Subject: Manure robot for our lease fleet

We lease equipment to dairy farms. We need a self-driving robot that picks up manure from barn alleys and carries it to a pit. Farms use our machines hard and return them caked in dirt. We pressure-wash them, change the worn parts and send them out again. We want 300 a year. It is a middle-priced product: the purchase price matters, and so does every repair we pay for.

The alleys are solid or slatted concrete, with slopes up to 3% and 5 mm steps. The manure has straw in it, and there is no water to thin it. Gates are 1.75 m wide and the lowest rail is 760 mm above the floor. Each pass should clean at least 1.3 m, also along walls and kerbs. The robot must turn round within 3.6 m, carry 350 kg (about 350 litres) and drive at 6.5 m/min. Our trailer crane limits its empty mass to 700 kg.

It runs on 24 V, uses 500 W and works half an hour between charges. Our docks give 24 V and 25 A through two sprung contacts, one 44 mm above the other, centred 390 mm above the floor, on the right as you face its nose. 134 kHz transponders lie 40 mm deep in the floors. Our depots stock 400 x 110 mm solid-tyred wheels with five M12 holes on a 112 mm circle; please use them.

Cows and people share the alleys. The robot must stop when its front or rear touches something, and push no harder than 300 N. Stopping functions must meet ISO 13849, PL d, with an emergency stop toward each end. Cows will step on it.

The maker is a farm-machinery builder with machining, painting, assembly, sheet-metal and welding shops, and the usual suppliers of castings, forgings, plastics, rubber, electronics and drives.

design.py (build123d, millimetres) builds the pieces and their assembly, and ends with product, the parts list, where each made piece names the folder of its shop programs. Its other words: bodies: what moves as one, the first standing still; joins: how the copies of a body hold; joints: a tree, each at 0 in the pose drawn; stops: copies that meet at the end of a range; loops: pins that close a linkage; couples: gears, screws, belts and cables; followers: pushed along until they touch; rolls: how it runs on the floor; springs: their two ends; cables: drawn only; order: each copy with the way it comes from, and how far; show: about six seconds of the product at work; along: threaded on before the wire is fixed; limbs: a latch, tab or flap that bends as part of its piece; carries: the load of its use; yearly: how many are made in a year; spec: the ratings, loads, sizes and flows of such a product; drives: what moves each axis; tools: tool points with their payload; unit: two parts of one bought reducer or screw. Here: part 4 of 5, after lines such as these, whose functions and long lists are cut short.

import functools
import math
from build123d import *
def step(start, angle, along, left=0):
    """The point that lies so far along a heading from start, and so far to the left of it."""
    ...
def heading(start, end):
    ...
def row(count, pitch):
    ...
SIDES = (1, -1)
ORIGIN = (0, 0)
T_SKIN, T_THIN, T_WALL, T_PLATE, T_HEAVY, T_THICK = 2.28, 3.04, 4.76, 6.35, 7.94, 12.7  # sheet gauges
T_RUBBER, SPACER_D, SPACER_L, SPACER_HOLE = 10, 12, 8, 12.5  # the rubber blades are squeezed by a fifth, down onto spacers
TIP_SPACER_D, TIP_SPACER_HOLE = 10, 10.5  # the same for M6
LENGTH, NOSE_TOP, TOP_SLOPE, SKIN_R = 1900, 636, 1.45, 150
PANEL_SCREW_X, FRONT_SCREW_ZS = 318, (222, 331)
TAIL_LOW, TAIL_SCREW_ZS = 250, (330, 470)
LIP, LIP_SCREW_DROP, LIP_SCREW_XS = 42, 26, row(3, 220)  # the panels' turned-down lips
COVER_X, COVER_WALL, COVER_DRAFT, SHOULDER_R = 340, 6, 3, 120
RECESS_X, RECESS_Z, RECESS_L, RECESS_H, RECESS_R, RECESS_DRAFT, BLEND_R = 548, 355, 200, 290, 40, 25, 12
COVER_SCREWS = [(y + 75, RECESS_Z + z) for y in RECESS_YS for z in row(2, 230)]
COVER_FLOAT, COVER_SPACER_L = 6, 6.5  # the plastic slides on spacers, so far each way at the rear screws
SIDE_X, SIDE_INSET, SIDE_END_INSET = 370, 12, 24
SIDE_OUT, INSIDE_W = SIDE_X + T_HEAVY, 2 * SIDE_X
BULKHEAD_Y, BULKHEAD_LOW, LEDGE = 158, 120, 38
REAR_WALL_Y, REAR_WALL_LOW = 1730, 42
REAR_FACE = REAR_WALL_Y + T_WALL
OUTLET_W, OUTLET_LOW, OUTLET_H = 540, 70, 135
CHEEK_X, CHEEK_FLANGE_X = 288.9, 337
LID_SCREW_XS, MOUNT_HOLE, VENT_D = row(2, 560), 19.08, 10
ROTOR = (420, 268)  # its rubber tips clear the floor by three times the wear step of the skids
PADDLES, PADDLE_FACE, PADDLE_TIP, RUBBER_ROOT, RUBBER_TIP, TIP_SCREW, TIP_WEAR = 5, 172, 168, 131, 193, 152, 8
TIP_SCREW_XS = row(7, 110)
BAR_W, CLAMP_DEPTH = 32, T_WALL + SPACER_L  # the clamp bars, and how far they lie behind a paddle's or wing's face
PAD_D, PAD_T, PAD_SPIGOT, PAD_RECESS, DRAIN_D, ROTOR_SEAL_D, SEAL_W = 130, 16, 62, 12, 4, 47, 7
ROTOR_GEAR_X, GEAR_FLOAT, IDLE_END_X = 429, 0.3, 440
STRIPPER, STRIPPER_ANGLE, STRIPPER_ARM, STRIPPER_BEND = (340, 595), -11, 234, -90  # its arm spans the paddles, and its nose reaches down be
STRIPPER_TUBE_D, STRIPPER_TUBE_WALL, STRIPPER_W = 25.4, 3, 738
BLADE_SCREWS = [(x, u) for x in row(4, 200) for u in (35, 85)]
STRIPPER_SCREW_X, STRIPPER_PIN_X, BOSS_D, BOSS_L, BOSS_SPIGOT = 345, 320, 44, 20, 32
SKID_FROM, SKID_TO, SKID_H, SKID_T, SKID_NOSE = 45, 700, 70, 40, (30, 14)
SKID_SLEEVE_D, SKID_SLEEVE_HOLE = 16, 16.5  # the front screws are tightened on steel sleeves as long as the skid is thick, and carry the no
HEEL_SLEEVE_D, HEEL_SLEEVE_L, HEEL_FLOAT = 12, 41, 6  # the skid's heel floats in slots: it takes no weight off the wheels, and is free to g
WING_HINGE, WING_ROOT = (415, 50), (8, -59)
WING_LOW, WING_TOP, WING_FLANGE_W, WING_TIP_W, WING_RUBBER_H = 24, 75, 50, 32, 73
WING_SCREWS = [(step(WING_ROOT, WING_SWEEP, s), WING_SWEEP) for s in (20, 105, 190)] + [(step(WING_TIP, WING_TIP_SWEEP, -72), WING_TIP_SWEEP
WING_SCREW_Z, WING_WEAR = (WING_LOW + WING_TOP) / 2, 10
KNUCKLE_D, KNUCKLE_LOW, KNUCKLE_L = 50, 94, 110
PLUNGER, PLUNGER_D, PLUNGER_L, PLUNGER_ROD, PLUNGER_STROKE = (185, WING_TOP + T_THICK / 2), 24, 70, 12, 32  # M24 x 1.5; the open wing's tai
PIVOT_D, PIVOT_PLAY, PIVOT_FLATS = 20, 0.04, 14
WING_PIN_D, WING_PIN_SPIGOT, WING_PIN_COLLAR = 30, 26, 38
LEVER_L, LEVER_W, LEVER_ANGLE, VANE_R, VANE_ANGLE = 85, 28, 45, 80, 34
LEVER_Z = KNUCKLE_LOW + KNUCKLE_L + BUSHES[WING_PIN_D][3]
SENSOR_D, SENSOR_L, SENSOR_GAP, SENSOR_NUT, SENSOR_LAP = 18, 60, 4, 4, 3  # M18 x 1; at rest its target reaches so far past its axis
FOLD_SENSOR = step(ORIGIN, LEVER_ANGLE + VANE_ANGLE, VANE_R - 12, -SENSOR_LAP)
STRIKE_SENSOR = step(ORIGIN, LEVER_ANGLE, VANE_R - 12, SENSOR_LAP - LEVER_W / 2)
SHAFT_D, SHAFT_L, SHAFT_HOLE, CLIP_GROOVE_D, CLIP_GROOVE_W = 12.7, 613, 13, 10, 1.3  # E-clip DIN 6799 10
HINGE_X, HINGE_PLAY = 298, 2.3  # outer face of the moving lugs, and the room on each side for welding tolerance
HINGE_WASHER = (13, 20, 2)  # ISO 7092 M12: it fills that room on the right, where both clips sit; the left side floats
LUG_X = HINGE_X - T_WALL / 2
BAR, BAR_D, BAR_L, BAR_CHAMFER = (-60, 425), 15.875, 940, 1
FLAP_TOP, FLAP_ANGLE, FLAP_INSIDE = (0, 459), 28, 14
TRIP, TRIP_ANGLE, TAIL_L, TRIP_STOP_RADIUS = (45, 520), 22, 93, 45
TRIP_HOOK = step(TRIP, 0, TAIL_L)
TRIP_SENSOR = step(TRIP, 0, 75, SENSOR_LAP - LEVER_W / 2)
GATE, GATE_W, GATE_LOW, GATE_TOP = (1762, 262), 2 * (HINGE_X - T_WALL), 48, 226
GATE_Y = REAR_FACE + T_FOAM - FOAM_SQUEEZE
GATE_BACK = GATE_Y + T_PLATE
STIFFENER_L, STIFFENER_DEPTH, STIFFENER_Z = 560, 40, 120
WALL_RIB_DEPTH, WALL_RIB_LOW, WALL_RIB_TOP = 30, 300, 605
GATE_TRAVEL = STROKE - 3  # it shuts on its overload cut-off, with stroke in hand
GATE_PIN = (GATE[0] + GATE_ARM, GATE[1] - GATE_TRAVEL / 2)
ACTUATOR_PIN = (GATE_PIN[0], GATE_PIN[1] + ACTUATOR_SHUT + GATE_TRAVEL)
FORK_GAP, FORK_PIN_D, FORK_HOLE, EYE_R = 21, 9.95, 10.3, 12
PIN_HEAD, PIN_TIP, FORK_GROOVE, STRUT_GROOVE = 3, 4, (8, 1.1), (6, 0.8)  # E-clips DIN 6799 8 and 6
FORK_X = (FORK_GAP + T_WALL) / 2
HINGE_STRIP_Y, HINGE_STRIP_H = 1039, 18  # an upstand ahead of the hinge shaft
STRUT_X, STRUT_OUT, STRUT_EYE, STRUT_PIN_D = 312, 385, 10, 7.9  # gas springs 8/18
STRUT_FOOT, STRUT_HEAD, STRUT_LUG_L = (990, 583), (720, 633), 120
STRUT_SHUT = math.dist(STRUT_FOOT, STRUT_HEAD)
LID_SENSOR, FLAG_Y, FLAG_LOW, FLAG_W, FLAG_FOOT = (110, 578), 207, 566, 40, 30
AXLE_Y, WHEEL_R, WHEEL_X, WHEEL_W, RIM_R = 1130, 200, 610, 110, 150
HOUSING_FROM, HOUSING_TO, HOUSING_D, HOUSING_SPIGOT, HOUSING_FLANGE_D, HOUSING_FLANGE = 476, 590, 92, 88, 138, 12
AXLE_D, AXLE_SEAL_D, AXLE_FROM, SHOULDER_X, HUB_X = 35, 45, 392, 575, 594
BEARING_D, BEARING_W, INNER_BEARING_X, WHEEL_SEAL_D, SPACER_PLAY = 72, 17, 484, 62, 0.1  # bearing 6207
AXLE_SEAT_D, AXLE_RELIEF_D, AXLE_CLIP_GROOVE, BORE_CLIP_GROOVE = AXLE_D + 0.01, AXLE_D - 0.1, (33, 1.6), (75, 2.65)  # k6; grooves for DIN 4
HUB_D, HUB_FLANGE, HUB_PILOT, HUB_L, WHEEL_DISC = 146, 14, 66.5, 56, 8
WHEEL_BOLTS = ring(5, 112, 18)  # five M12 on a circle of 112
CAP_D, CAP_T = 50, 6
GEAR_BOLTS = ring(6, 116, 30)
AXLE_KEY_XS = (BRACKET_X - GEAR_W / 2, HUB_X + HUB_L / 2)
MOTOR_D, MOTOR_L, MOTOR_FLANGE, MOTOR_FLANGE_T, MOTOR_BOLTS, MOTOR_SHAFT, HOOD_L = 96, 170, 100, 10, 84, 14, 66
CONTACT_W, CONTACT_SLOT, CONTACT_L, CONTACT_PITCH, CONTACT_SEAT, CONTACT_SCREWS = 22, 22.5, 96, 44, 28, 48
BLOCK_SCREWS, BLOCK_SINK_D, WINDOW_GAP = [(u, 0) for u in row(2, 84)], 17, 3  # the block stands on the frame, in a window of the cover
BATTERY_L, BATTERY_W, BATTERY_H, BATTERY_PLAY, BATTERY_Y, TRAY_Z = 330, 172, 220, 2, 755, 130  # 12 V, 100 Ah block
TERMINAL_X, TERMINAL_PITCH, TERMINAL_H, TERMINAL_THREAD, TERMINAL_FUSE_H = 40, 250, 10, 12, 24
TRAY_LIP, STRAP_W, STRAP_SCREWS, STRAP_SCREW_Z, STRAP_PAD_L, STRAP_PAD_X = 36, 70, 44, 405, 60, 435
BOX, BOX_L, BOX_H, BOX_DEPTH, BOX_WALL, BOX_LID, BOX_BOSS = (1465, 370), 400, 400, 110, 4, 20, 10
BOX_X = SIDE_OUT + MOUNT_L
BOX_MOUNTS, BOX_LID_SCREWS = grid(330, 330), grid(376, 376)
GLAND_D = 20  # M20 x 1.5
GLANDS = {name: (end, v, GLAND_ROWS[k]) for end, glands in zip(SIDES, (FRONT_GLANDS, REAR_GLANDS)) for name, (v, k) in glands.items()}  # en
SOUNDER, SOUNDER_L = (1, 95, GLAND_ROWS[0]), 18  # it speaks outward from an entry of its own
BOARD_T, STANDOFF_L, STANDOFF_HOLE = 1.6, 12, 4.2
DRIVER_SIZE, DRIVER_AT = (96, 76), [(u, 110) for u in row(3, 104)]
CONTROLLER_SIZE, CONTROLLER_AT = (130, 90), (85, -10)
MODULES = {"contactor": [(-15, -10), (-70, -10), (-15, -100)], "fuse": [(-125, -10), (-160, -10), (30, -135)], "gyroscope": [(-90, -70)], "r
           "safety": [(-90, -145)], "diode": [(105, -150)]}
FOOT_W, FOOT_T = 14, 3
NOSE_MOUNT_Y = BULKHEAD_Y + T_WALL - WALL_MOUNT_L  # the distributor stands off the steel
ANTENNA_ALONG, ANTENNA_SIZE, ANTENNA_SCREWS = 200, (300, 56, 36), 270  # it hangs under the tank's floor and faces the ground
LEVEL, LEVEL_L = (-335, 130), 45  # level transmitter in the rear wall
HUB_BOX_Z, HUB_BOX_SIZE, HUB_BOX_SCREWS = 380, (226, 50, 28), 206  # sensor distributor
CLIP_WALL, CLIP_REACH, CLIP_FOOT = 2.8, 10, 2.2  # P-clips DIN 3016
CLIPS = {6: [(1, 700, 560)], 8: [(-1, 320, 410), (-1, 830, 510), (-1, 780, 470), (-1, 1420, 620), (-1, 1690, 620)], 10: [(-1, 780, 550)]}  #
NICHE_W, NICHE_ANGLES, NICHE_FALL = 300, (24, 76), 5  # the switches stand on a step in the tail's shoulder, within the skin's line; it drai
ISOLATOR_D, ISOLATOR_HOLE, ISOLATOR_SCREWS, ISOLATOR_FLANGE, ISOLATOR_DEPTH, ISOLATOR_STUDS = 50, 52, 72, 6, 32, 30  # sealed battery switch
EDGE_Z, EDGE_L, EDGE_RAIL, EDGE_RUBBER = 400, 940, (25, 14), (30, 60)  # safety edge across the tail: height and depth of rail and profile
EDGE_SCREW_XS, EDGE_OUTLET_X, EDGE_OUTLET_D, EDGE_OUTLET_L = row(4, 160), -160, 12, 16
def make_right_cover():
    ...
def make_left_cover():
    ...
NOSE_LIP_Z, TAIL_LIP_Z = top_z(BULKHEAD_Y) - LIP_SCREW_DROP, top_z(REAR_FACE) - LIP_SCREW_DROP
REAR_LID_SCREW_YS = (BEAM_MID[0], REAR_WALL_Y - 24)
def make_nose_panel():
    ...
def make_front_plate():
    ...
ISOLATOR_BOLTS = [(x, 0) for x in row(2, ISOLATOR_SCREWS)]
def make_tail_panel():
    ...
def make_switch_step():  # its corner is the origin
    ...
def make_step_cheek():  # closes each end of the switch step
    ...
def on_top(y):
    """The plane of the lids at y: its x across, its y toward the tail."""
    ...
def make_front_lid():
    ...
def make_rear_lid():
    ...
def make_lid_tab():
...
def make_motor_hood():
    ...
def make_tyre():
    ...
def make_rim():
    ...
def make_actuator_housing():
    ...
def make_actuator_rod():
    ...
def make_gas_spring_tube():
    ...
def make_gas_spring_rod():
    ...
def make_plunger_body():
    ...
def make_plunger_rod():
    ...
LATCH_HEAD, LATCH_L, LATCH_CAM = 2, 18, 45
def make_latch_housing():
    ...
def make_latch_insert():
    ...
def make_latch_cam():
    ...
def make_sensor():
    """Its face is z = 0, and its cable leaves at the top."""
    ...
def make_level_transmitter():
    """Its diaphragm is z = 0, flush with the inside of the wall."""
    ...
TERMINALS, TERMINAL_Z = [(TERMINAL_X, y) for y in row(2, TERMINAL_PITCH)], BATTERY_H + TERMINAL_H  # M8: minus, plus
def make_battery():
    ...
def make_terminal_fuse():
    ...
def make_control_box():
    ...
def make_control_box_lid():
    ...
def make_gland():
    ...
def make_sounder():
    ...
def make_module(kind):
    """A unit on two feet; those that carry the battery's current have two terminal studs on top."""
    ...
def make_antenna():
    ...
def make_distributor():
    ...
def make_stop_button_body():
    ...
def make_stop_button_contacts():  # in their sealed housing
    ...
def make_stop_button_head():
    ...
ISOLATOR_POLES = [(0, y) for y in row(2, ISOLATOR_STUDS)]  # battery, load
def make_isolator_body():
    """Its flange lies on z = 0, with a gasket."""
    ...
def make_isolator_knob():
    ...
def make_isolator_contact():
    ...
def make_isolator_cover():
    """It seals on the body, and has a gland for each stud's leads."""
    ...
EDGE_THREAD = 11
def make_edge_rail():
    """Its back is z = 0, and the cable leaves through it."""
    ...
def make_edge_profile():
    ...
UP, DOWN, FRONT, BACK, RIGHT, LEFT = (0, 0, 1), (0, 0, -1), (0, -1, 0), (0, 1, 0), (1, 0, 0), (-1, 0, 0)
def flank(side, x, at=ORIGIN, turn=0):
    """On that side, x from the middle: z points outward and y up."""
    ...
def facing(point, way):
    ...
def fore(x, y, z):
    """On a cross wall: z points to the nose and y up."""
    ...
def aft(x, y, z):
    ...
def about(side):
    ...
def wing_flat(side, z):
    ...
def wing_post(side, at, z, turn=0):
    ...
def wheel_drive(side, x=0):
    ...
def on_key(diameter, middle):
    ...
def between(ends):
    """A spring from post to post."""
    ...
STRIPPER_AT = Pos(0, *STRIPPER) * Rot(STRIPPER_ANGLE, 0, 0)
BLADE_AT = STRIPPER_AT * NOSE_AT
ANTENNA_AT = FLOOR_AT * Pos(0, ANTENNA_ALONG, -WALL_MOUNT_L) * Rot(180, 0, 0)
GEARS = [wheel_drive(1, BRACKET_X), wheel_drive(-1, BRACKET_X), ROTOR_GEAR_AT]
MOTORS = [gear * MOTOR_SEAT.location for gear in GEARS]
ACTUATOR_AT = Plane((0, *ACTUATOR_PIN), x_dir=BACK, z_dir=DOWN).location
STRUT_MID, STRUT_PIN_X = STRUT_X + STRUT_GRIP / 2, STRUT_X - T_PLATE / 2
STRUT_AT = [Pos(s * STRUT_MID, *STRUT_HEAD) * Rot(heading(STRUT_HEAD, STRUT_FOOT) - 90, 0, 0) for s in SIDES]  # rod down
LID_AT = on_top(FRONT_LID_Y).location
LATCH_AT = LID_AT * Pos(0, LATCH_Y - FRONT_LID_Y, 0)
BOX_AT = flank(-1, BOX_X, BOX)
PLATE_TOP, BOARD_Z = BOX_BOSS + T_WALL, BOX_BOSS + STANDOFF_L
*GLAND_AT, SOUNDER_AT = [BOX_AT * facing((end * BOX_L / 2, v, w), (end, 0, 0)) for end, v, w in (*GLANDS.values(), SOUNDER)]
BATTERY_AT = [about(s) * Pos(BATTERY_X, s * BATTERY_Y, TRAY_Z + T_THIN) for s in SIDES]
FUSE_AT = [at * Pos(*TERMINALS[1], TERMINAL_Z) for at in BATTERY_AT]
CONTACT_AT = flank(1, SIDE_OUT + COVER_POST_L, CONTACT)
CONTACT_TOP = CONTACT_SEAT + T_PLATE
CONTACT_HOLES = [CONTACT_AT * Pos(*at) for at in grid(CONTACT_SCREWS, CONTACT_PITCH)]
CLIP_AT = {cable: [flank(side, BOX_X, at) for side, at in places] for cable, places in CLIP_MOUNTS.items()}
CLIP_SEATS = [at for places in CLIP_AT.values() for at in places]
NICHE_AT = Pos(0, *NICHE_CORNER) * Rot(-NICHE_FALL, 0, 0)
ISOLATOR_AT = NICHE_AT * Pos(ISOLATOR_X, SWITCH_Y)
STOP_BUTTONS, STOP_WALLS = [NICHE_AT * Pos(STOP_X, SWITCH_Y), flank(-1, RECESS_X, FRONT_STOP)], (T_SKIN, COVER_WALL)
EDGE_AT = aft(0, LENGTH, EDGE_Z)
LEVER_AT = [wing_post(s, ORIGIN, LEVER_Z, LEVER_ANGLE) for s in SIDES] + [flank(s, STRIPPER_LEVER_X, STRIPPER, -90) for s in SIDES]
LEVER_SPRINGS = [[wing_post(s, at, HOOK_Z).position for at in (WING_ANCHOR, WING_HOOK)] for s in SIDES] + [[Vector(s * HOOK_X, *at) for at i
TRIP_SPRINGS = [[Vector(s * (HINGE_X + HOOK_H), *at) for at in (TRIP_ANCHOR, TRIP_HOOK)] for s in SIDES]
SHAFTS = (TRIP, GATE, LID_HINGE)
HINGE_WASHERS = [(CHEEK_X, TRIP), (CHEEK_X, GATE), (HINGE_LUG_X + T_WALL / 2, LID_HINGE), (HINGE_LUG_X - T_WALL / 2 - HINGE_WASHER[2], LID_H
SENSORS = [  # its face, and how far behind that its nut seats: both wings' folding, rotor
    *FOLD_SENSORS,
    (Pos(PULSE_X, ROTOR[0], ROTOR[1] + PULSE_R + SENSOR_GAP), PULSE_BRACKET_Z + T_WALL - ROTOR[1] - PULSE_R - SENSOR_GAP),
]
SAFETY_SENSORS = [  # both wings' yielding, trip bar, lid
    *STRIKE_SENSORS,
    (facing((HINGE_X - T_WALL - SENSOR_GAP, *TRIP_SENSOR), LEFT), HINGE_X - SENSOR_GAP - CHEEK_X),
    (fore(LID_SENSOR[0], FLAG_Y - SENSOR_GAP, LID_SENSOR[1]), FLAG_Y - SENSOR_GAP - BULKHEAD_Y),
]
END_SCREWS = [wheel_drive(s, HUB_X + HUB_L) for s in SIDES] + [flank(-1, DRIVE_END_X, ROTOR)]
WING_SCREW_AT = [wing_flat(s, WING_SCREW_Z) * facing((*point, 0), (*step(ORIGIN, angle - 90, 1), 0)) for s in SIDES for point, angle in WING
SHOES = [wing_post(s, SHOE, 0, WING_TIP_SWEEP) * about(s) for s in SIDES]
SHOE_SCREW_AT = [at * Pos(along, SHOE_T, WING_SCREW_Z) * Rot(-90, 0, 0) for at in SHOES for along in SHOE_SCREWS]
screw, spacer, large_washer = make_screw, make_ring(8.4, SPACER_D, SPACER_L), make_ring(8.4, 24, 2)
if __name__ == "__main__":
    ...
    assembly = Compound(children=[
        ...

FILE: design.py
        *[BLADE_AT * Pos(*at, T_THIN) * make_nut(6, 10, 5.2, 1.8) for at in BLADE_SCREWS],  # Stripper blade nut
        flank(1, STRIPPER_PIN_X, STRIPPER, -90) * make_right_stripper_pin(),  # Right stripper pin-1
        flank(-1, STRIPPER_PIN_X, STRIPPER, -90) * make_left_stripper_pin(),  # Left stripper pin-1
        *[STRIPPER_AT * Pos(s * STRIPPER_SCREW_X, 0, STRIPPER_TUBE_D / 2) * screw("Stripper cross screw") for s in SIDES],  # Stripper cross screw
        *[flank(s, SIDE_OUT + BOSS_L, STRIPPER) * make_flanged_bush(PIVOT_D) for s in SIDES],  # Pivot bush
        # wings, and the levers of wings and stripper
        *[wing_post(s, ORIGIN, KNUCKLE_LOW + KNUCKLE_L) * make_flanged_bush(WING_PIN_D) for s in SIDES],  # Wing bush
        *[wing_post(s, ORIGIN, KNUCKLE_LOW) * Rot(180, 0, 0) * make_flanged_bush(WING_PIN_D) for s in SIDES],  # Wing bush
        *[wing_flat(s, WING_SCREW_Z) * make_wing_plate() for s in SIDES],  # Wing plate
        *[wing_flat(s, WING_TOP + T_THICK / 2) * make_wing_flange() for s in SIDES],  # Wing flange
        *[wing_post(s, ORIGIN, WING_PIN_Z, LEVER_ANGLE) * make_wing_pin() for s in SIDES],  # Wing pin
        wing_flat(1, WING_RUBBER_H / 2) * make_wing_blade(),  # Wing blade-1
        Pos(-WING_HINGE[0], WING_HINGE[1], WING_RUBBER_H / 2) * make_left_wing_blade(),  # Left wing blade-1
        *[at * Pos(0, 0, -CLAMP_DEPTH) * spacer for at in WING_SCREW_AT],  # Blade spacer
        *[wing_flat(s, WING_SCREW_Z) * make_wing_clamp() for s in SIDES],  # Wing clamp
        *[at * screw("Wing screw") for at in WING_SCREW_AT],  # Wing screw
        *[at * make_wing_shoe() for at in SHOES],  # Wing shoe
        *[at * screw("Shoe screw") for at in SHOE_SCREW_AT],  # Shoe screw
        *[flank(s, SIDE_OUT, PLUNGER) * make_plunger_body() for s in SIDES],  # Plunger body
        *[flank(s, SIDE_OUT, PLUNGER) * make_plunger_rod() for s in SIDES],  # Plunger rod
        *[flank(s, SIDE_X - 8, PLUNGER) * make_nut(PLUNGER_D, 32, 8) for s in SIDES],  # Plunger nut
        *[wing_flat(s, LEVER_Z + T_PLATE / 2) * Rot(0, 0, LEVER_ANGLE) * make_wing_lever() for s in SIDES],  # Wing lever
        *[at * Pos(Z=T_PLATE / 2) * make_lever() for at in LEVER_AT[2:]],  # Lever
        *[at * Pos(0, 0, T_PLATE) * large_washer for at in LEVER_AT],  # Lever washer
        *[at * Pos(0, 0, T_PLATE + 2) * screw("Lever screw") for at in LEVER_AT],  # Lever screw
        *[at * Pos(LEVER_L, 0, T_PLATE) * make_hook_post() for at in LEVER_AT],  # Hook post
        *[between(ends) * make_lever_spring() for ends in LEVER_SPRINGS],  # Lever spring
        # trip bar
        flank(1, 0, BAR) * make_trip_bar(),  # Trip bar-1
        Pos(0, *FLAP_TOP) * Rot(FLAP_ANGLE, 0, 0) * make_trip_flap(),  # Trip flap-1
        *[Pos(s * LUG_X, 0, 0) * make_trip_arm() for s in SIDES],  # Trip arm
        *[flank(s, HINGE_X, TRIP_HOOK) * make_hook_post() for s in SIDES],  # Hook post
        *[between(ends) * make_trip_spring() for ends in TRIP_SPRINGS],  # Trip spring
        *[flank(1, 0, at) * make_hinge_shaft() for at in SHAFTS],  # Hinge shaft
        *[flank(1, x + 0.05, at, -90) * make_e_clip(CLIP_GROOVE_D, 20, 1.2) for at in SHAFTS for x in CLIP_XS],  # Shaft clip
        *[flank(1, x, at) * make_ring(*HINGE_WASHER) for x, at in HINGE_WASHERS],  # Hinge washer
        *[flank(s, HINGE_X - T_WALL, at) * make_hinge_sleeve() for at in (TRIP, GATE) for s in SIDES],  # Hinge sleeve
        # gate
        Pos(0, GATE_Y, 0) * make_gate_flap(),  # Gate flap-1
        fore(0, GATE_Y, OUTLET_LOW + OUTLET_H / 2) * make_gate_seal(),  # Gate seal-1
        *[Pos(s * LUG_X, 0, 0) * make_gate_rib() for s in SIDES],  # Gate rib
        *[Pos(0, *at) * make_gate_stiffener() for at in ((GATE_BACK, STIFFENER_Z), (GATE_BACK, GATE_TOP), (REAR_FACE, WALL_RIB_LOW))],  # Gate stiffener
        *[Pos(s * FORK_X, 0, 0) * make_gate_lever() for s in SIDES],  # Gate lever
        ACTUATOR_AT * make_actuator_housing(),  # Actuator housing-1
        ACTUATOR_AT * Pos(0, 0, GATE_TRAVEL) * make_actuator_rod(),  # Actuator rod-1
        *[flank(1, FORK_GAP / 2 + T_WALL, at) * make_fork_pin() for at in (ACTUATOR_PIN, GATE_PIN)],  # Fork pin
        *[flank(1, FORK_GAP / 2 + T_WALL - FORK_GRIP - 1.05, at, 180) * make_e_clip(FORK_GROOVE[0], 16, 1) for at in (ACTUATOR_PIN, GATE_PIN)],  # Fork clip
        # wheel drives
        *[at * make_gear_case() for at in GEARS[:2]],  # Wheel gear case
        *[at * make_gear_output(AXLE_D) for at in GEARS[:2]],  # Wheel gear output
        *[at * make_gear_input() for at in MOTORS[:2]],  # Wheel gear input
        *[at * make_motor_case(True) for at in MOTORS[:2]],  # Wheel motor case
        *[at * make_motor_armature(True) for at in MOTORS[:2]],  # Wheel motor armature
        *[at * make_brake_magnet() for at in MOTORS[:2]],  # Brake magnet
        *[at * make_brake_disc() for at in MOTORS[:2]],  # Brake disc
        *[at * Pos(0, 0, MOTOR_L + 36) * make_ring(10, 32, 10) for at in MOTORS[:2]],  # Encoder ring
        *[at * make_encoder_reader() for at in MOTORS[:2]],  # Encoder reader
        *[at * make_motor_hood() for at in MOTORS[:2]],  # Motor hood
        *[at * Pos(*hole, MOTOR_FLANGE_T) * screw("Motor screw") for at in MOTORS for hole in MOTOR_SCREWS],  # Motor screw
        *[wheel_drive(s) * make_axle_housing() for s in SIDES],  # Axle housing
        *[wheel_drive(s, HOUSING_X + HOUSING_FLANGE) * Pos(*at) * screw("Housing screw") for s in SIDES for at in GEAR_BOLTS],  # Housing screw
        *[wheel_drive(s, x) * make_ball_bearing_outer_ring() for s in SIDES for x, _ in AXLE_SEATS],  # Wheel bearing outer ring
        *[wheel_drive(s, x) * make_ball_bearing_inner_ring() for s in SIDES for x, _ in AXLE_SEATS],  # Wheel bearing inner ring
        *[wheel_drive(s, INNER_BEARING_X + BEARING_W) * make_bearing_spacer() for s in SIDES],  # Bearing spacer
        *[wheel_drive(s, INNER_BEARING_X + BEARING_W) * make_outer_spacer() for s in SIDES],  # Outer spacer
        *[wheel_drive(s, INNER_BEARING_X - 2.55) * make_circlip(63.5, BORE_CLIP_GROOVE[0], 2.5, 9.6) for s in SIDES],  # Bore circlip
        *[wheel_drive(s, INNER_BEARING_X - 1.55) * make_circlip(AXLE_CLIP_GROOVE[0], 41, 1.5, 5) for s in SIDES],  # Axle circlip
        *[wheel_drive(s, WHEEL_SEAL_X + SEAL_W) * Rot(180, 0, 0) * make_shaft_seal(AXLE_SEAL_D, WHEEL_SEAL_D) for s in SIDES],  # Axle seal
        *[wheel_drive(s) * make_axle() for s in SIDES],  # Axle
        *[wheel_drive(s) * on_key(AXLE_D, x) * make_key(AXLE_D) for s in SIDES for x in AXLE_KEY_XS],  # Axle key
        *[wheel_drive(s, HUB_X) * make_wheel_hub() for s in SIDES],  # Wheel hub
        *[at * make_end_cap() for at in END_SCREWS],  # End cap
        *[at * Pos(0, 0, CAP_T) * screw("End screw") for at in END_SCREWS],  # End screw
        flank(1, IDLE_END_X + T_PLATE, ROTOR) * screw("End screw"),  # End screw-4
        *[wheel_drive(s, WHEEL_X) * make_rim() for s in SIDES],  # Rim
        *[wheel_drive(s, WHEEL_X) * make_tyre() for s in SIDES],  # Tyre
        *[wheel_drive(s, HUB_X + HUB_FLANGE + WHEEL_DISC) * Pos(*at) * screw("Wheel bolt") for s in SIDES for at in WHEEL_BOLTS],  # Wheel bolt
        # electrics
        *[at * make_battery() for at in BATTERY_AT],  # Battery
        *[at * make_terminal_fuse() for at in FUSE_AT],  # Terminal fuse
        *[Pos(0, BATTERY_Y, 0) * about(s) * make_battery_strap() for s in SIDES],  # Battery strap
        *[Pos(s * STRAP_PAD_X, BATTERY_Y, STRAP_Z) * make_strap_pad() for s in SIDES],  # Strap pad
        *[flank(s, BOX_X + T_THIN, (BATTERY_Y + y, STRAP_SCREW_Z)) * screw("Strap screw") for s in SIDES for y in row(2, STRAP_SCREWS)],  # Strap screw
        BOX_AT * make_control_box(),  # Control box-1
        BOX_AT * Pos(0, 0, BOX_DEPTH) * make_control_box_lid(),  # Control box lid-1
        *[BOX_AT * Pos(*at, BOX_DEPTH + BOX_LID) * screw("Box lid screw") for at in BOX_LID_SCREWS],  # Box lid screw
        *[at * make_gland() for at in GLAND_AT],  # Cable gland
        SOUNDER_AT * make_sounder(),  # Sounder-1
        BOX_AT * Pos(0, 0, BOX_BOSS) * make_mounting_plate(),  # Mounting plate-1
        *[BOX_AT * Pos(*at, PLATE_TOP) * screw("Box screw") for at in BOX_MOUNTS],  # Box screw
        *[BOX_AT * Pos(*at, BOX_BOSS) * make_ring(3, STANDOFF_HOLE, STANDOFF_L) for at in STANDOFFS],  # Standoff

        *[BOX_AT * Pos(*at, BOARD_Z) * make_driver_board() for at in DRIVER_AT],  # Driver board
        BOX_AT * Pos(*CONTROLLER_AT, BOARD_Z) * make_controller_board(),  # Controller board-1
        *[BOX_AT * Pos(*at, BOARD_Z + BOARD_T) * screw("Board screw") for at in STANDOFFS],  # Board screw
        *[BOX_AT * Pos(*at, PLATE_TOP) * make_module("contactor") for at in MODULES["contactor"]],  # Contactor
        BOX_AT * Pos(*MODULES["fuse"][0], PLATE_TOP) * make_module("fuse"),  # Main fuse-1
        BOX_AT * Pos(*MODULES["fuse"][1], PLATE_TOP) * make_module("fuse"),  # Controller fuse-1
        BOX_AT * Pos(*MODULES["fuse"][2], PLATE_TOP) * make_module("fuse"),  # Charge fuse-1
        *[BOX_AT * Pos(*at, PLATE_TOP) * make_module("safety") for at in MODULES["safety"]],  # Safety controller
        *[BOX_AT * Pos(*at, PLATE_TOP) * make_module("diode") for at in MODULES["diode"]],  # Charge diode
        *[BOX_AT * Pos(*at, PLATE_TOP) * make_module("gyroscope") for at in MODULES["gyroscope"]],  # Gyroscope
        *[BOX_AT * Pos(*at, PLATE_TOP) * make_module("radio") for at in MODULES["radio"]],  # Radio
        *[BOX_AT * Pos(*at, PLATE_TOP) * make_module("minus bar") for at in MODULES["minus bar"]],  # Minus bar
        *[BOX_AT * Pos(*at, PLATE_TOP + FOOT_T) * screw("Module screw") for at in MODULE_SCREWS],  # Module screw
        *[at * make_sensor() for at, _ in SENSORS],  # Sensor
        *[at * make_sensor() for at, _ in SAFETY_SENSORS],  # Safety sensor
        *[at * Pos(0, 0, seat) * make_nut(SENSOR_D, 24, SENSOR_NUT) for at, seat in SENSORS + SAFETY_SENSORS],  # Sensor nut
        aft(LEVEL[0], REAR_WALL_Y, LEVEL[1]) * make_level_transmitter(),  # Level transmitter-1
        ANTENNA_AT * make_antenna(),  # Antenna-1
        *[ANTENNA_AT * Pos(x, 0, ANTENNA_SIZE[2]) * screw("Antenna screw") for x in row(2, ANTENNA_SCREWS)],  # Antenna screw
        fore(0, NOSE_MOUNT_Y, HUB_BOX_Z) * make_distributor(),  # Distributor-1
        *[fore(x, NOSE_MOUNT_Y - HUB_BOX_SIZE[2], HUB_BOX_Z) * screw("Distributor screw") for x in row(2, HUB_BOX_SCREWS)],  # Distributor screw
        *[at * make_stop_button_body() for at in STOP_BUTTONS],  # Stop button body
        *[at * make_stop_button_head() for at in STOP_BUTTONS],  # Stop button head
        *[at * make_stop_button_contacts() for at in STOP_BUTTONS],  # Stop button contacts
        *[at * Pos(Z=-wall - 6) * make_nut(22, 27, 6) for at, wall in zip(STOP_BUTTONS, STOP_WALLS)],  # Panel nut
        ISOLATOR_AT * make_isolator_body(),  # Isolator body-1
        ISOLATOR_AT * make_isolator_knob(),  # Isolator knob-1
        *[ISOLATOR_AT * Pos(*at) * make_isolator_contact() for at in ISOLATOR_POLES],  # Isolator contacts
        ISOLATOR_AT * make_isolator_cover(),  # Isolator cover-1
        *[ISOLATOR_AT * Pos(*at, ISOLATOR_FLANGE) * screw("Isolator screw") for at in ISOLATOR_BOLTS],  # Isolator screw
        *[ISOLATOR_AT * Pos(*at, -T_SKIN) * Rot(180, 0, 0) * make_nut(6, 10, 5.2, 1.8) for at in ISOLATOR_BOLTS],  # Isolator nut
        EDGE_AT * make_edge_rail(),  # Safety edge rail-1
        EDGE_AT * make_edge_profile(),  # Safety edge profile-1
        *[fore(x, LENGTH - T_SKIN, EDGE_Z) * screw("Edge screw") for x in EDGE_SCREW_XS],  # Edge screw
        CONTACT_AT * make_contact_block(),  # Contact block-1
        *[CONTACT_AT * Pos(0, v, CONTACT_TOP) * make_charging_contact() for v in row(2, CONTACT_PITCH)],  # Charging contact
        *[at * make_contact_sleeve() for at in CONTACT_HOLES],  # Contact sleeve
        *[at * Pos(0, 0, CONTACT_TOP) * screw("Contact screw") for at in CONTACT_HOLES],  # Contact screw
        *[at * Rot(180, 0, 0) * make_ring(6.4, 18, 1.6) for at in CONTACT_HOLES],  # Contact washer
        *[at * Rot(180, 0, 0) * Pos(0, 0, 1.6) * make_nut(6, 10, 5.2, 1.8) for at in CONTACT_HOLES],  # Contact nut
        *[CONTACT_AT * Pos(*at) * spacer for at in BLOCK_SCREWS],  # Block spacer
        *[CONTACT_AT * Pos(*at, SPACER_L) * make_ring(8.4, 16, 1.6) for at in BLOCK_SCREWS],  # Block washer
        *[CONTACT_AT * Pos(*at, SPACER_L + 1.6) * screw("Block screw") for at in BLOCK_SCREWS],  # Block screw
        *[at * make_p_clip(6) for at in CLIP_AT[6]],  # Small cable clip
        *[at * make_p_clip(8) for at in CLIP_AT[8]],  # Cable clip
        *[at * make_p_clip(10) for at in CLIP_AT[10]],  # Large cable clip
        *[at * Pos(0, 0, CLIP_FOOT) * screw("Clip screw") for at in CLIP_SEATS],  # Clip screw
        # skin
        make_right_cover(),  # Right cover-1
        make_left_cover(),  # Left cover-1
        *[flank(s, RECESS_X - COVER_WALL, at) * make_ring(8.4, SPACER_D, COVER_SPACER_L) for s in SIDES for at in COVER_SCREWS],  # Cover spacer
        *[flank(s, RECESS_X - COVER_WALL + COVER_SPACER_L, at) * large_washer for s in SIDES for at in COVER_SCREWS],  # Cover washer
        *[flank(s, RECESS_X - COVER_WALL + COVER_SPACER_L + 2, at) * screw("Cover screw") for s in SIDES for at in COVER_SCREWS],  # Cover screw
        make_nose_panel(),  # Nose panel-1
        make_front_plate(),  # Front plate-1
        make_tail_panel(),  # Tail panel-1
        NICHE_AT * make_switch_step(),  # Switch step-1
        *[Pos(X=s * (NICHE_W + T_SKIN) / 2) * make_step_cheek() for s in SIDES],  # Step cheek
        *[fore(s * PANEL_SCREW_X, 0, z) * screw("Panel screw") for s in SIDES for z in FRONT_SCREW_ZS],  # Panel screw
        *[aft(s * PANEL_SCREW_X, LENGTH, z) * screw("Panel screw") for s in SIDES for z in TAIL_SCREW_ZS],  # Panel screw
        *[fore(x, BULKHEAD_Y - T_SKIN, NOSE_LIP_Z) * make_clinch_nut() for x in LIP_SCREW_XS],  # Clinch nut
        *[aft(x, REAR_FACE + T_SKIN, TAIL_LIP_Z) * make_clinch_nut() for x in LIP_SCREW_XS],  # Clinch nut
        *[aft(x, BULKHEAD_Y + T_WALL, NOSE_LIP_Z) * screw("Lip screw") for x in LIP_SCREW_XS],  # Lip screw
        *[fore(x, REAR_WALL_Y, TAIL_LIP_Z) * screw("Lip screw") for x in LIP_SCREW_XS],  # Lip screw
        make_rear_lid(),  # Rear lid-1
        *[on_top(y).location * Pos(x, 0, 0) * screw("Lid screw") for y in REAR_LID_SCREW_YS for x in LID_SCREW_XS],  # Lid screw
        LID_AT * make_front_lid(),  # Front lid-1
        LID_AT * make_lid_tab(),  # Lid tab-1
        on_top(HINGE_STRIP_Y).location * make_hinge_strip(),  # Hinge strip-1
        LATCH_AT * make_latch_housing(),  # Latch housing-1
        LATCH_AT * make_latch_insert(),  # Latch insert-1
        LATCH_AT * make_latch_cam(),  # Latch cam-1
        LATCH_AT * Pos(0, 0, -T_SKIN - 6) * make_nut(22, 27, 6),  # Latch nut-1
        *[Pos(s * LUG_X, 0, 0) * make_lid_lug() for s in SIDES],  # Lid lug
        Pos(X=LID_SENSOR[0]) * make_lid_flag(),  # Lid flag-1
        *[Pos(s * STRUT_X, 0, 0) * make_strut_lid_lug() for s in SIDES],  # Strut lid lug
        *[at * make_gas_spring_tube() for at in STRUT_AT],  # Gas spring tube
        *[at * Pos(0, 0, STRUT_SHUT - STRUT_OUT) * make_gas_spring_rod() for at in STRUT_AT],  # Gas spring rod
        *[facing((s * STRUT_PIN_X, *at), (-s, 0, 0)) * make_strut_pin() for at in (STRUT_FOOT, STRUT_HEAD) for s in SIDES],  # Strut pin
        *[flank(s, STRUT_PIN_X + STRUT_GRIP + 0.05, at, 90) * make_e_clip(STRUT_GROOVE[0], 12, 0.7) for at in (STRUT_FOOT, STRUT_HEAD) for s in SIDES],  # Strut clip
    ])


# ---------------------------------------------------------------- product


def copies(name, *numbers):
    return [f"{name}-{n}" for n in numbers]


def run(name, count, first=1):
    return copies(name, *range(first, first + count))


def share(name, k, count):
    """The k-th set of so many copies."""
    return run(name, count, (k - 1) * count + 1)


def numbered(k, *names):
    return [f"{name}-{k}" for name in names]


def handed(k, name):
    """Of a pair whose left one is a piece of its own."""
    return f"{name}-1" if k == 1 else f"Left {name.lower()}-1"


def made(material, finish, *names, **more):
    return {name: {"folder": name.lower().replace(" ", "_"), "material": material, "finish": finish, **more} for name in names}


def unit(title, *parts):
    """The parts of one bought unit: name, material, finish, grams, and its threads if any."""
    return {name: {"bought": title, "material": material, "finish": finish, "grams": grams, **({"threads": threads[0]} if threads else {})} for name, material, finish, grams, *threads in parts}


def thread(male, diameter, pitch, start, end):
    return {"male": male, "d": diameter, "pitch": pitch, "from": list(start), "to": list(end)}


def joined(how, first, *others):
    return [[first, other, how] for other in others]


def put(names, way=UP, travel=100, **more):
    return {"put": [names] if isinstance(names, str) else names, "from": list(way), "travel": travel, **more}


def led(names, *path):
    return {"put": [names] if isinstance(names, str) else names, "path": [list(move) for move in path]}


def group(name, first, *steps):
    return {"group": name, "steps": [{"put": [first] if isinstance(first, str) else first}, *steps]}


def way_of(place, sign=1):
    return [round(sign * v, 5) for v in Plane(place).z_dir]


def hinge(name, at, axis, span=None, on="frame", **more):
    return {"name": name, "type": "hinge", "on": on, "moves": name, "at": list(at), "axis": list(axis), **({"range": list(span)} if span else {}), **more}


STAINLESS = "stainless steel 304"
BRUSHED, PICKLED, BLUE = "brushed stainless steel", "dark grey stainless steel", "#2456d8 plastic"
PAIR = list(zip((1, 2), SIDES, ("right", "left")))
GEAR_THREADS = [thread(False, 10, 1.5, (*at, 0), (*at, -GEAR_THREAD)) for at in GEAR_BOLTS] + [thread(False, 6, 1, MOTOR_SEAT.from_local_coords((*at, 0)), MOTOR_SEAT.from_local_coords((*at, -12))) for at in MOTOR_SCREWS]
BOX_THREADS = [thread(False, 4, 0.7, (*at, BOX_DEPTH), (*at, BOX_DEPTH - 14)) for at in BOX_LID_SCREWS] + [thread(False, GLAND_D, 1.5, (end * BOX_L / 2, v, w), (end * (BOX_L / 2 - BOX_WALL), v, w)) for end, v, w in (*GLANDS.values(), SOUNDER)]
GRUB_THREADS = [thread(False, 6, 1, grub.origin, grub.origin - grub.z_dir * GRUB_L) for grub in GRUBS]
SENSOR_THREAD = [thread(True, SENSOR_D, 1, (0, 0, 0), (0, 0, SENSOR_L - 8))]
FITTING_THREAD = [thread(True, 22, 1.5, (0, 0, -13), (0, 0, -0.5))]

pieces = {
    **made(STAINLESS, PICKLED, "Side plate", "Left side plate", "Bulkhead", "Trough", "Tank floor", "Rear wall", "Cross tube", "Middle beam", "Inlet guide", "Drive bracket", "Bearing pad", "Stripper boss",
           "Right nose cheek", "Left nose cheek", "Right tail cheek", "Left tail cheek", "Cover post", "Mount", "Wall mount", "Battery tray", "Tray end", "Wing knuckle", "Wing gusset", "Wing deck", "Actuator lug",
           "Strut beam lug", "Torque post", "Pulse bracket", "Wing plate", "Wing flange", "Wing clamp"),
    **made(STAINLESS, BRUSHED, "Nose panel", "Front plate", "Tail panel", "Switch step", "Step cheek", "Front lid", "Rear lid", "Lid tab", "Hinge strip", "Lid lug", "Hinge lug", "Lid flag", "Strut lid lug", "Trip bar", "Trip flap", "Trip arm", "Hinge shaft"),
    **made(STAINLESS, "stainless steel", "Rotor disc", "Rotor hub", "Paddle", "Return ramp", "Tip clamp", "Idle stub", "Drive stub", "Pulse disc", "Gear spacer", "Torque arm", "End cap", "Stripper tube", "Stripper plate",
           "Right stripper pin", "Left stripper pin", "Wing pin", "Lever", "Wing lever", "Hook post", "Wing anchor", "Stripper anchor", "Trip anchor", "Stop pin", "Lever spring", "Trip spring", "Gate flap", "Gate rib",
           "Gate stiffener", "Gate lever", "Fork pin", "Strut pin", "Axle housing", "Bearing spacer", "Outer spacer", "Axle", "Wheel hub", "Battery strap"),
    **made("HDPE", BLUE, "Right cover", "Left cover"),
    **made("HDPE", "black plastic", "Skid", "Wing shoe"),  # the ultra-high molecular weight grade, PE 1000
    **made("HDPE", "white plastic", "Stripper blade"),
    **made("acetal (POM)", "black plastic", "Hinge sleeve", "Contact block"),
    **made("rubber NBR", "black rubber", "Floor blade", "Wing blade", "Left wing blade", "Paddle tip", "Check flap"),
    **made("foam", "black rubber", "Gate seal", "Strap pad"),  # closed-cell nitrile sponge
    **made("copper", "nickel", "Charging contact", "Contact sleeve"),
    **made("aluminium 5052-H32", "aluminium", "Mounting plate"),
    **made("FR4", "green", "Driver board", "Controller board"),
    **{name: {"bought": f"{kind} M{diameter}x{length}", "material": STAINLESS, "finish": "stainless steel"} for name, (kind, diameter, length) in FASTENERS.items()},
    **{name: {"bought": title, "material": STAINLESS, "finish": "stainless steel"} for name, title in {
        **dict.fromkeys(("Stripper blade nut", "Contact nut", "Isolator nut"), "ISO7040 M6"), "Standoff": f"STANDOFF M3x{STANDOFF_L}", "Grub screw": f"ISO4026 M6x{GRUB_L}",
        "Shaft clip": "DIN6799 10", "Hinge washer": "small washer ISO 7092 M12 x 20", "Fork clip": "DIN6799 8", "Strut clip": "DIN6799 6",
        **dict.fromkeys(("Blade spacer", "Block spacer"), f"spacer sleeve {SPACER_D} x 8.4 x {SPACER_L}"), "Block washer": "ISO7089 M8",
        "Tip spacer": f"spacer sleeve {TIP_SPACER_D} x 6.4 x {SPACER_L}", "Cover spacer": f"spacer sleeve {SPACER_D} x 8.4 x {COVER_SPACER_L}", "Skid sleeve": f"spacer sleeve {SKID_SLEEVE_D} x 8.4 x {SKID_T}",
        "Heel sleeve": f"spacer sleeve {HEEL_SLEEVE_D} x 8.4 x {HEEL_SLEEVE_L}",
        **dict.fromkeys(("Skid washer", "Lever washer", "Cover washer"), "large washer ISO 7093 M8 x 24"), "Contact washer": "large washer ISO 7093 M6 x 18",
        "Rotor key": "parallel key DIN6885 A 8 x 7 x 50", "Axle key": "parallel key DIN6885 A 10 x 8 x 50"}.items()},
    "Clinch nut": {"bought": "CLINCH M6", "material": "hardened stainless steel A286", "finish": "stainless steel"},  # the kind for stainless sheet
    **unit("bore circlip DIN 472 72 x 2.5, groove 75 x 2.65", ("Bore circlip", "spring steel", "blackened spring steel", 20)),
    **unit("shaft circlip DIN 471 35 x 1.5, groove 33 x 1.6", ("Axle circlip", "spring steel", "blackened spring steel", 4)),
    **unit("rotary shaft seal 30 x 47 x 7, type AS, FKM", ("Rotor seal", "rubber FKM", "brown rubber", 16)),
    **unit("rotary shaft seal 45 x 62 x 7, type AS, FKM", ("Axle seal", "rubber FKM", "brown rubber", 22)),
    **unit("flanged plain bush 20 x 23 x 16.5, flange 30, acetal, for use under water", ("Pivot bush", "acetal (POM)", "dark grey plastic", 3)),
    **unit("flanged plain bush 30 x 34 x 26, flange 42, acetal, for use under water", ("Wing bush", "acetal (POM)", "dark grey plastic", 9)),
    **unit("gas spring plunger M24 x 1.5, stroke 32, 300 N, stainless, with wiper", ("Plunger body", "stainless steel", "stainless steel", 165, [thread(True, PLUNGER_D, 1.5, (0, 0, -PLUNGER_L), (0, 0, 0))]),
           ("Plunger rod", "stainless steel", "chrome", 52)),
    **unit("thin nut M24 x 1.5", ("Plunger nut", STAINLESS, "stainless steel", 27, [thread(False, PLUNGER_D, 1.5, (0, 0, 0), (0, 0, 8))])),
    **unit("rubber bush 16 x 30 x 16 with two collars", ("Torque arm bush", "rubber NBR", "black rubber", 14)),
    **unit("rubber grommet for a 40 mm hole, 40 x 32, 8 mm panel", ("Grommet", "rubber", "black rubber", 8)),
    **unit("rubber grommet for a 40 mm hole, 40 x 32, 5 mm panel", ("Cheek grommet", "rubber", "black rubber", 6)),
    **{name: {"bought": f"rubber-lined stainless cable clamp DIN 3016, {cable} x 15, M6", "material": STAINLESS, "finish": "stainless steel", "grams": cable + 4}
       for name, cable in zip(("Small cable clip", "Cable clip", "Large cable clip"), CLIPS)},
    **unit("hexagon weld nut DIN 929 M8", ("Weld nut", STAINLESS, PICKLED, 5, [thread(False, 8, 1.25, (0, 0, -0.4), (0, 0, WELD_NUT_H))])),
    **unit("flush quarter-turn latch M22, hexagon socket 8, grip 7, with detents, stainless", ("Latch housing", STAINLESS, BRUSHED, 35, [thread(True, 22, 1.5, (0, 0, -LATCH_L), (0, 0, -0.5))]),
           ("Latch insert", STAINLESS, BRUSHED, 28), ("Latch cam", STAINLESS, "stainless steel", 34)),
    **unit("thin nut M22 x 1.5", ("Latch nut", STAINLESS, "stainless steel", 12, [thread(False, 22, 1.5, (0, 0, 0), (0, 0, 6))])),
    **unit("piloted round flange ball bearing UCFC206, 30 mm bore, spigot 80, triple-lip seals", ("Bearing unit housing", "cast iron", "green paint", 980), ("Bearing unit outer ring", "bearing steel 100Cr6", "bright steel", 150),
           ("Bearing unit inner ring", "bearing steel 100Cr6", "bright steel", 170, GRUB_THREADS)),
    **unit("ball bearing 6207-2RS, 35 x 72 x 17", ("Wheel bearing outer ring", "bearing steel 100Cr6", "bright steel", 200), ("Wheel bearing inner ring", "bearing steel 100Cr6", "bright steel", 90)),
    **unit("hypoid gearbox 290:1, hollow shaft 35, 250 N m, IP66", ("Wheel gear case", "cast iron", "grey paint", 7600, GEAR_THREADS), ("Wheel gear output", "steel", "bright steel", 2600), ("Wheel gear input", "steel", "bright steel", 450)),
    **unit("hypoid gearbox 75:1, hollow shaft 30, 180 N m, with slip clutch set to 190 N m, IP66", ("Rotor gear case", "cast iron", "grey paint", 7600, GEAR_THREADS), ("Rotor gear output", "steel", "bright steel", 2600), ("Rotor gear input", "steel", "bright steel", 450)),
    **unit("dc motor 24 V 250 W 1500 rpm, IP66, with spring-applied brake 2 N m, its latching hand release, and magnetic encoder", ("Wheel motor case", "steel", "black paint", 3900), ("Wheel motor armature", "steel", "copper", 2500),
           ("Brake magnet", "steel", "zinc steel", 600), ("Brake disc", "aluminium", "black", 53), ("Encoder ring", "steel", "black", 50), ("Encoder reader", "PA6", "blue plastic", 40), ("Motor hood", "steel", "black paint", 500)),
    **unit("dc motor 24 V 250 W 1500 rpm, IP66", ("Rotor motor case", "steel", "black paint", 3900), ("Rotor motor armature", "steel", "copper", 2450)),
    **unit("drive wheel 400 x 110 with treaded solid tyre, 5 holes on 112, 1000 kg", ("Rim", "steel", "dark grey paint", 11500), ("Tyre", "rubber", "black rubber", 6700)),
    **unit("electric linear actuator 24 V, 2500 N, 6 mm/s, stroke 100, with overload cut-off and position potentiometer, IP67", ("Actuator housing", "aluminium", "aluminium", 950), ("Actuator rod", "stainless steel", "chrome", 350)),
    **unit("gas spring with eyes 8/18, stroke 150, length 385, 300 N, stainless", ("Gas spring tube", "stainless steel", "stainless steel", 133), ("Gas spring rod", "stainless steel", "chrome", 95)),
    **unit("gel battery 12 V 100 Ah, 330 x 172 x 220, M8 terminals", ("Battery", "ABS", "grey plastic", 32500, [thread(False, 8, 1.25, (*TERMINALS[1], TERMINAL_Z), (*TERMINALS[1], TERMINAL_Z - TERMINAL_THREAD))])),
    **unit("battery terminal fuse 100 A 58 V on its M8 stud", ("Terminal fuse", "PA6", "red plastic", 45, [thread(True, 8, 1.25, (0, 0, 0), (0, 0, 2 - TERMINAL_THREAD))])),
    **unit("polycarbonate enclosure 400 x 400 x 130, IP66, with clear lid and M20 entries", ("Control box", "PC", "light grey plastic", 1700, BOX_THREADS), ("Control box lid", "PC", "clear", 900)),
    **unit("cable gland M20 x 1.5, cable 6 to 12 mm, nylon, IP68", ("Cable gland", "PA6", "black plastic", 13, [thread(True, GLAND_D, 1.5, (0, 0, 0), (0, 0, -8))])),
    **unit("panel sounder M20 x 1.5, 24 V 20 mA, 95 dB, with gasket, IP67", ("Sounder", "PA6", "black plastic", 16, [thread(True, GLAND_D, 1.5, (0, 0, 0), (0, 0, -8))])),
    **unit("dc contactor 24 V 100 A with mirror contact, coil 24 V 6 W", ("Contactor", "PA6", "black plastic", 280)),
    **unit("bolt-down fuse 60 A 32 V in its holder", ("Main fuse", "PA6", "red plastic", 60)),
    **unit("bolt-down fuse 40 A 32 V in its holder", ("Charge fuse", "PA6", "red plastic", 60)),
    **unit("blade fuse 7.5 A 32 V in a holder with two studs", ("Controller fuse", "PA6", "black plastic", 40)),
    **unit("ideal diode module 40 V 50 A, with a charger-present output", ("Charge diode", "aluminium", "black", 90)),
    **unit("safety controller 24 V 4 W, eight two-channel inputs, two encoder and two analogue inputs, three outputs of 4 A with contactor monitoring, CAN, PL d", ("Safety controller", "PA6", "yellow plastic", 230)),
    **unit("bus bar 150 A with two M6 studs on an insulated base", ("Minus bar", "PA6", "black plastic", 45)),
    **unit("three-axis gyroscope module 24 V 1 W, CAN", ("Gyroscope", "aluminium", "aluminium", 50)),
    **unit("wireless LAN module 24 V 2 W, CAN, with built-in aerial", ("Radio", "ABS", "white plastic", 40)),
    **unit("transponder reader 134 kHz 24 V 4 W, potted with its ferrite-backed antenna for mounting on steel, CAN, IP69K", ("Antenna", "PVC", "black plastic", 900)),
    **unit("sensor distributor 24 V, 10 M12 sockets, CAN, with five safety sockets wired through, IP67", ("Distributor", "PA6", "black plastic", 360)),
    **unit("inductive sensor M18 x 1, 24 V, 8 mm on all metals, IP69K", ("Sensor", "stainless steel", "stainless steel", 60, SENSOR_THREAD)),
    **unit("inductive safety sensor M18 x 1, 24 V, 8 mm on all metals, two tested outputs, PL d, IP69K", ("Safety sensor", "stainless steel", "stainless steel", 60, SENSOR_THREAD)),
    **unit("flush pressure transmitter M18 x 1 with bonded seal, 0 to 100 mbar, 24 V, 4 to 20 mA, IP69K", ("Level transmitter", "stainless steel", "stainless steel", 90, [thread(True, SENSOR_D, 1, (0, 0, 0), (0, 0, T_WALL))])),
    **unit("thin nut M18 x 1", ("Sensor nut", "stainless steel", "stainless steel", 7, [thread(False, SENSOR_D, 1, (0, 0, 0), (0, 0, SENSOR_NUT))])),
    **unit("mushroom emergency stop switch 22 mm, latching, 2 NC, 24 V 3 A, with sealed contact housing and M12 plug, IP69K", ("Stop button body", "PA6", "yellow plastic", 14, FITTING_THREAD), ("Stop button head", "PA6", "red plastic", 14), ("Stop button contacts", "PA6", "grey plastic", 28)),
    **unit("main isolator switch 48 V 150 A, two M8 studs, with gasket and sealed terminal cover, IP67", ("Isolator body", "PA6", "black plastic", 130), ("Isolator knob", "PA6", "red plastic", 18),
           ("Isolator contacts", "copper", "tin", 28), ("Isolator cover", "PA6", "black plastic", 65)),
    **unit("pressure-sensitive safety edge 30 x 60 x 940 on its rail, 24 V, two channels, 35 mm overtravel, PL d, IP67",
           ("Safety edge rail", "aluminium", "aluminium", 420, [thread(False, 6, 1, (x, 0, 0), (x, 0, EDGE_THREAD)) for x in EDGE_SCREW_XS]), ("Safety edge profile", "rubber NBR", "black rubber", 560)),
    **unit("panel nut M22 x 1.5", ("Panel nut", "PA6", "grey plastic", 4, [thread(False, 22, 1.5, (0, 0, 0), (0, 0, 6))])),
}

for name in ("Fork clip", "Strut clip", "Bore circlip", "Axle circlip"):
    pieces[name]["flexible"] = True
for name, diameter, pitch, start, way, wall in (  # the fine threads that sensors and plungers screw into
    *[("Wing deck", SENSOR_D, 1, (*at, -T_PLATE / 2), UP, T_PLATE) for at in (FOLD_SENSOR, STRIKE_SENSOR)], ("Pulse bracket", SENSOR_D, 1, (PULSE_X, 0, 0), UP, T_WALL),
    ("Right nose cheek", SENSOR_D, 1, (CHEEK_X, *TRIP_SENSOR), LEFT, T_WALL), ("Bulkhead", SENSOR_D, 1, (LID_SENSOR[0], BULKHEAD_Y, LID_SENSOR[1]), BACK, T_WALL),
    ("Rear wall", SENSOR_D, 1, (LEVEL[0], REAR_WALL_Y, LEVEL[1]), BACK, T_WALL), *[(name, PLUNGER_D, 1.5, (-T_HEAVY / 2, *PLUNGER), RIGHT, T_HEAVY) for name in ("Side plate", "Left side plate")],
):
    pieces[name].setdefault("threads", []).append(thread(False, diameter, pitch, start, Vector(start) + Vector(way) * wall))

CROSS_PIECES = ["Trough-1", "Rear wall-1", "Tank floor-1", "Bulkhead-1", "Middle beam-1", *run("Cross tube", 3)]
WING_SPACERS = [share("Blade spacer", k, len(WING_SCREWS)) for k in (1, 2)]
BEAM_BOSSES, LEDGE_BOSSES = share("Mount", 1, 2), share("Mount", 2, 2)
BOX_BOSSES, NOSE_BOSSES, ANTENNA_BOSSES = run("Wall mount", 4, 5), run("Wall mount", 2, 9), run("Wall mount", 2, 11)
RIGHT_CLIP_BOSS, *LEFT_CLIP_BOSSES = run("Wall mount", len(CLIP_SEATS), 13)
RUBBER_STRIPS = [*run("Paddle tip", PADDLES), "Floor blade-1", "Check flap-1"]
ROTOR_COPIES = [*run("Rotor disc", 2), *run("Rotor hub", 2), *run("Paddle", PADDLES), *run("Return ramp", PADDLES), *run("Paddle tip", PADDLES), *run("Tip clamp", PADDLES),
                *[copy for name in ("Tip spacer", "Paddle screw") for copy in run(name, PADDLES * len(TIP_SCREW_XS))]]

bodies = {
    "frame": ["Side plate-1"],
    **{f"{hand} wheel": [*numbered(k, "Axle", "Wheel hub", "Rim", "Tyre", "End cap", "End screw", "Axle circlip", "Bearing spacer", "Wheel gear output"), *share("Axle key", k, 2), *share("Wheel bearing inner ring", k, 2), *share("Wheel bolt", k, 5)] for k, _, hand in PAIR},
    **{f"{hand} motor": numbered(k, "Wheel motor armature", "Wheel gear input", "Brake disc", "Encoder ring") for k, _, hand in PAIR},
    "rotor": [*ROTOR_COPIES, *numbered(1, "Idle stub", "Drive stub", "Pulse disc", "Gear spacer", "Rotor gear output"), *run("Rotor key", 3), *run("Bearing unit inner ring", 2), *run("Grub screw", 4), "End cap-3", *copies("End screw", 3, 4)],
    "rotor motor": numbered(1, "Rotor motor armature", "Rotor gear input"),
    "stripper": [*numbered(1, "Stripper tube", "Stripper plate", "Stripper blade", "Right stripper pin", "Left stripper pin"), *run("Stripper blade screw", 8), *run("Stripper blade nut", 8), *run("Stripper cross screw", 2),
                 *run("Lever", 2), *[copy for k in (3, 4) for copy in numbered(k, "Lever washer", "Lever screw", "Hook post")]],
    **{f"{hand} wing": [*numbered(k, "Wing plate", "Wing flange", "Wing pin", "Wing clamp", "Wing shoe", "Wing lever", "Lever washer", "Lever screw", "Hook post"), handed(k, "Wing blade"),
                        *share("Wing screw", k, 4), *share("Shoe screw", k, 2), *WING_SPACERS[k - 1]] for k, _, hand in PAIR},
    **{f"{hand} plunger": [f"Plunger rod-{k}"] for k, _, hand in PAIR},
    "trip": ["Trip bar-1", "Trip flap-1", *run("Trip arm", 2), *copies("Hook post", 5, 6), *copies("Hinge sleeve", 1, 2)],
    "gate": [*numbered(1, "Gate flap", "Gate seal"), *run("Gate stiffener", 2), *run("Gate rib", 2), *run("Gate lever", 2), *copies("Hinge sleeve", 3, 4), "Fork pin-2", "Fork clip-2"],
    "actuator": ["Actuator housing-1"],
    "actuator rod": ["Actuator rod-1"],
    "lid": [*numbered(1, "Front lid", "Lid tab", "Hinge strip", "Lid flag", "Latch housing", "Latch nut"), *run("Lid lug", 2), *run("Strut lid lug", 2), *share("Strut pin", 2, 2), *share("Strut clip", 2, 2)],
    "latch": numbered(1, "Latch insert", "Latch cam"),
    **{f"{hand} gas spring": [f"Gas spring tube-{k}"] for k, _, hand in PAIR},
    **{f"{hand} gas spring rod": [f"Gas spring rod-{k}"] for k, _, hand in PAIR},
}

# Welds are TIG or MIG fillets, pickled afterwards; those of the tank run all round. The weld nuts are projection-welded
# Screws without a lock nut go in with medium threadlocker, and the control box's four with sealant round its bosses; neither is drawn
joins = [
    *joined("weld", "Tank floor-1", "Trough-1", *ANTENNA_BOSSES),
    *joined("weld", "Tail panel-1", "Switch step-1", *run("Step cheek", 2)),
    *joined("weld", "Switch step-1", *run("Step cheek", 2)),
    *joined("weld", "Rear wall-1", "Tank floor-1", "Right tail cheek-1", "Left tail cheek-1", *run("Actuator lug", 2), "Gate stiffener-3", *LEDGE_BOSSES),
    *joined("weld", "Gate stiffener-3", *run("Actuator lug", 2)),
    *joined("weld", "Bulkhead-1", "Right nose cheek-1", "Left nose cheek-1", *NOSE_BOSSES),
    *joined("weld", "Middle beam-1", *run("Strut beam lug", 2), *run("Hinge lug", 2), *BEAM_BOSSES),
    *joined("weld", "Side plate-1", "Pulse bracket-1", *run("Cover post", 2, 9), RIGHT_CLIP_BOSS),
    *joined("weld", "Left side plate-1", "Torque post-1", *BOX_BOSSES, *LEFT_CLIP_BOSSES),
    *joined("weld", "Trip flap-1", "Trip bar-1", *run("Trip arm", 2)),
    *joined("weld", "Gate flap-1", *run("Gate stiffener", 2), *run("Gate rib", 2), *run("Gate lever", 2)),
    *joined("weld", "Front lid-1", "Lid tab-1", "Hinge strip-1", "Lid flag-1", *run("Strut lid lug", 2), *run("Lid lug", 2)),
    *joined("weld", "Stripper tube-1", "Stripper plate-1"),
    *[[f"Paddle-{k + 1}", f"Paddle-{(k + 1) % PADDLES + 1}", "weld"] for k in range(PADDLES)],  # they close the drum, and are seamed from inside
    *[[paddle, ramp, "weld"] for paddle, ramp in zip(run("Paddle", PADDLES), run("Return ramp", PADDLES))],
    *[[lever_copy, post, "weld"] for lever_copy, post in zip(run("Wing lever", 2) + run("Lever", 2), run("Hook post", 4))],
    *[join for k in (1, 2, 3) for join in joined("snap", f"Hinge shaft-{k}", *share("Shaft clip", k, 2))],
    *joined("glue", "Gate flap-1", "Gate seal-1"),
    *joined("snap", "Torque arm-1", "Torque arm bush-1"),
    *joined("snap", "Left side plate-1", *run("Grommet", 3, 5)),
    *joined("snap", "Left tail cheek-1", *run("Cheek grommet", 2, 3)),
    *joined("press", "Mounting plate-1", *run("Standoff", len(STANDOFFS))),  # these and the nuts clinch themselves into the sheet
    *joined("press", "Nose panel-1", *share("Clinch nut", 1, 3)),
    *joined("press", "Tail panel-1", *share("Clinch nut", 2, 3)),
]
for k, side, hand in PAIR:
    joins += [
        *joined("weld", handed(k, "Side plate"), *CROSS_PIECES, *numbered(k, "Inlet guide", "Drive bracket", "Bearing pad", "Stripper boss", "Stripper anchor", "Battery tray", "Wing gusset", "Wing deck"),
                *share("Cover post", k, 4), *share("Wall mount", k, 2), *share("Tray end", k, 2)),
        *joined("weld", f"Battery tray-{k}", *share("Tray end", k, 2)),
        *joined("weld", f"Wing knuckle-{k}", *numbered(k, "Wing gusset", "Wing deck")),
        *joined("weld", f"Wing deck-{k}", f"Wing anchor-{k}"),
        *joined("weld", f"Wing gusset-{k}", f"Stop pin-{k}"),
        *joined("weld", f"{hand.title()} nose cheek-1", f"Trip anchor-{k}", *share("Stop pin", k + 1, 2), *share("Weld nut", k, 2)),
        *joined("weld", f"{hand.title()} tail cheek-1", *share("Weld nut", k + 2, 2)),
        *joined("weld", f"Gate lever-{k}", *run("Gate stiffener", 2)),
        *joined("weld", f"Rotor disc-{k}", f"Rotor hub-{k}", *run("Paddle", PADDLES), *run("Return ramp", PADDLES)),
        *joined("weld", f"Wing flange-{k}", *numbered(k, "Wing plate", "Wing pin")),
        *joined("weld", f"Trip arm-{k}", f"Hook post-{k + 4}"),
        *joined("press", f"Trip arm-{k}", f"Hinge sleeve-{k}"),
        *joined("press", f"Gate rib-{k}", f"Hinge sleeve-{k + 2}"),
        *joined("press", f"Stripper boss-{k}", f"Pivot bush-{k}"),
        *joined("press", f"Wing knuckle-{k}", *copies("Wing bush", k, k + 2)),
        *joined("press", f"Bearing pad-{k}", f"Rotor seal-{k}"),
        *joined("press", f"Axle housing-{k}", f"Axle seal-{k}"),
        *joined("press", f"Axle-{k}", *share("Wheel bearing inner ring", k, 2)),
        *joined("glue", f"Battery strap-{k}", f"Strap pad-{k}"),
        *joined("snap", handed(k, "Side plate"), *share("Grommet", k, 2)),
        *joined("snap", f"{hand.title()} nose cheek-1", f"Cheek grommet-{k}"),
    ]

STRUT_WAY = (0, *step(ORIGIN, heading(STRUT_FOOT, STRUT_HEAD), 1))
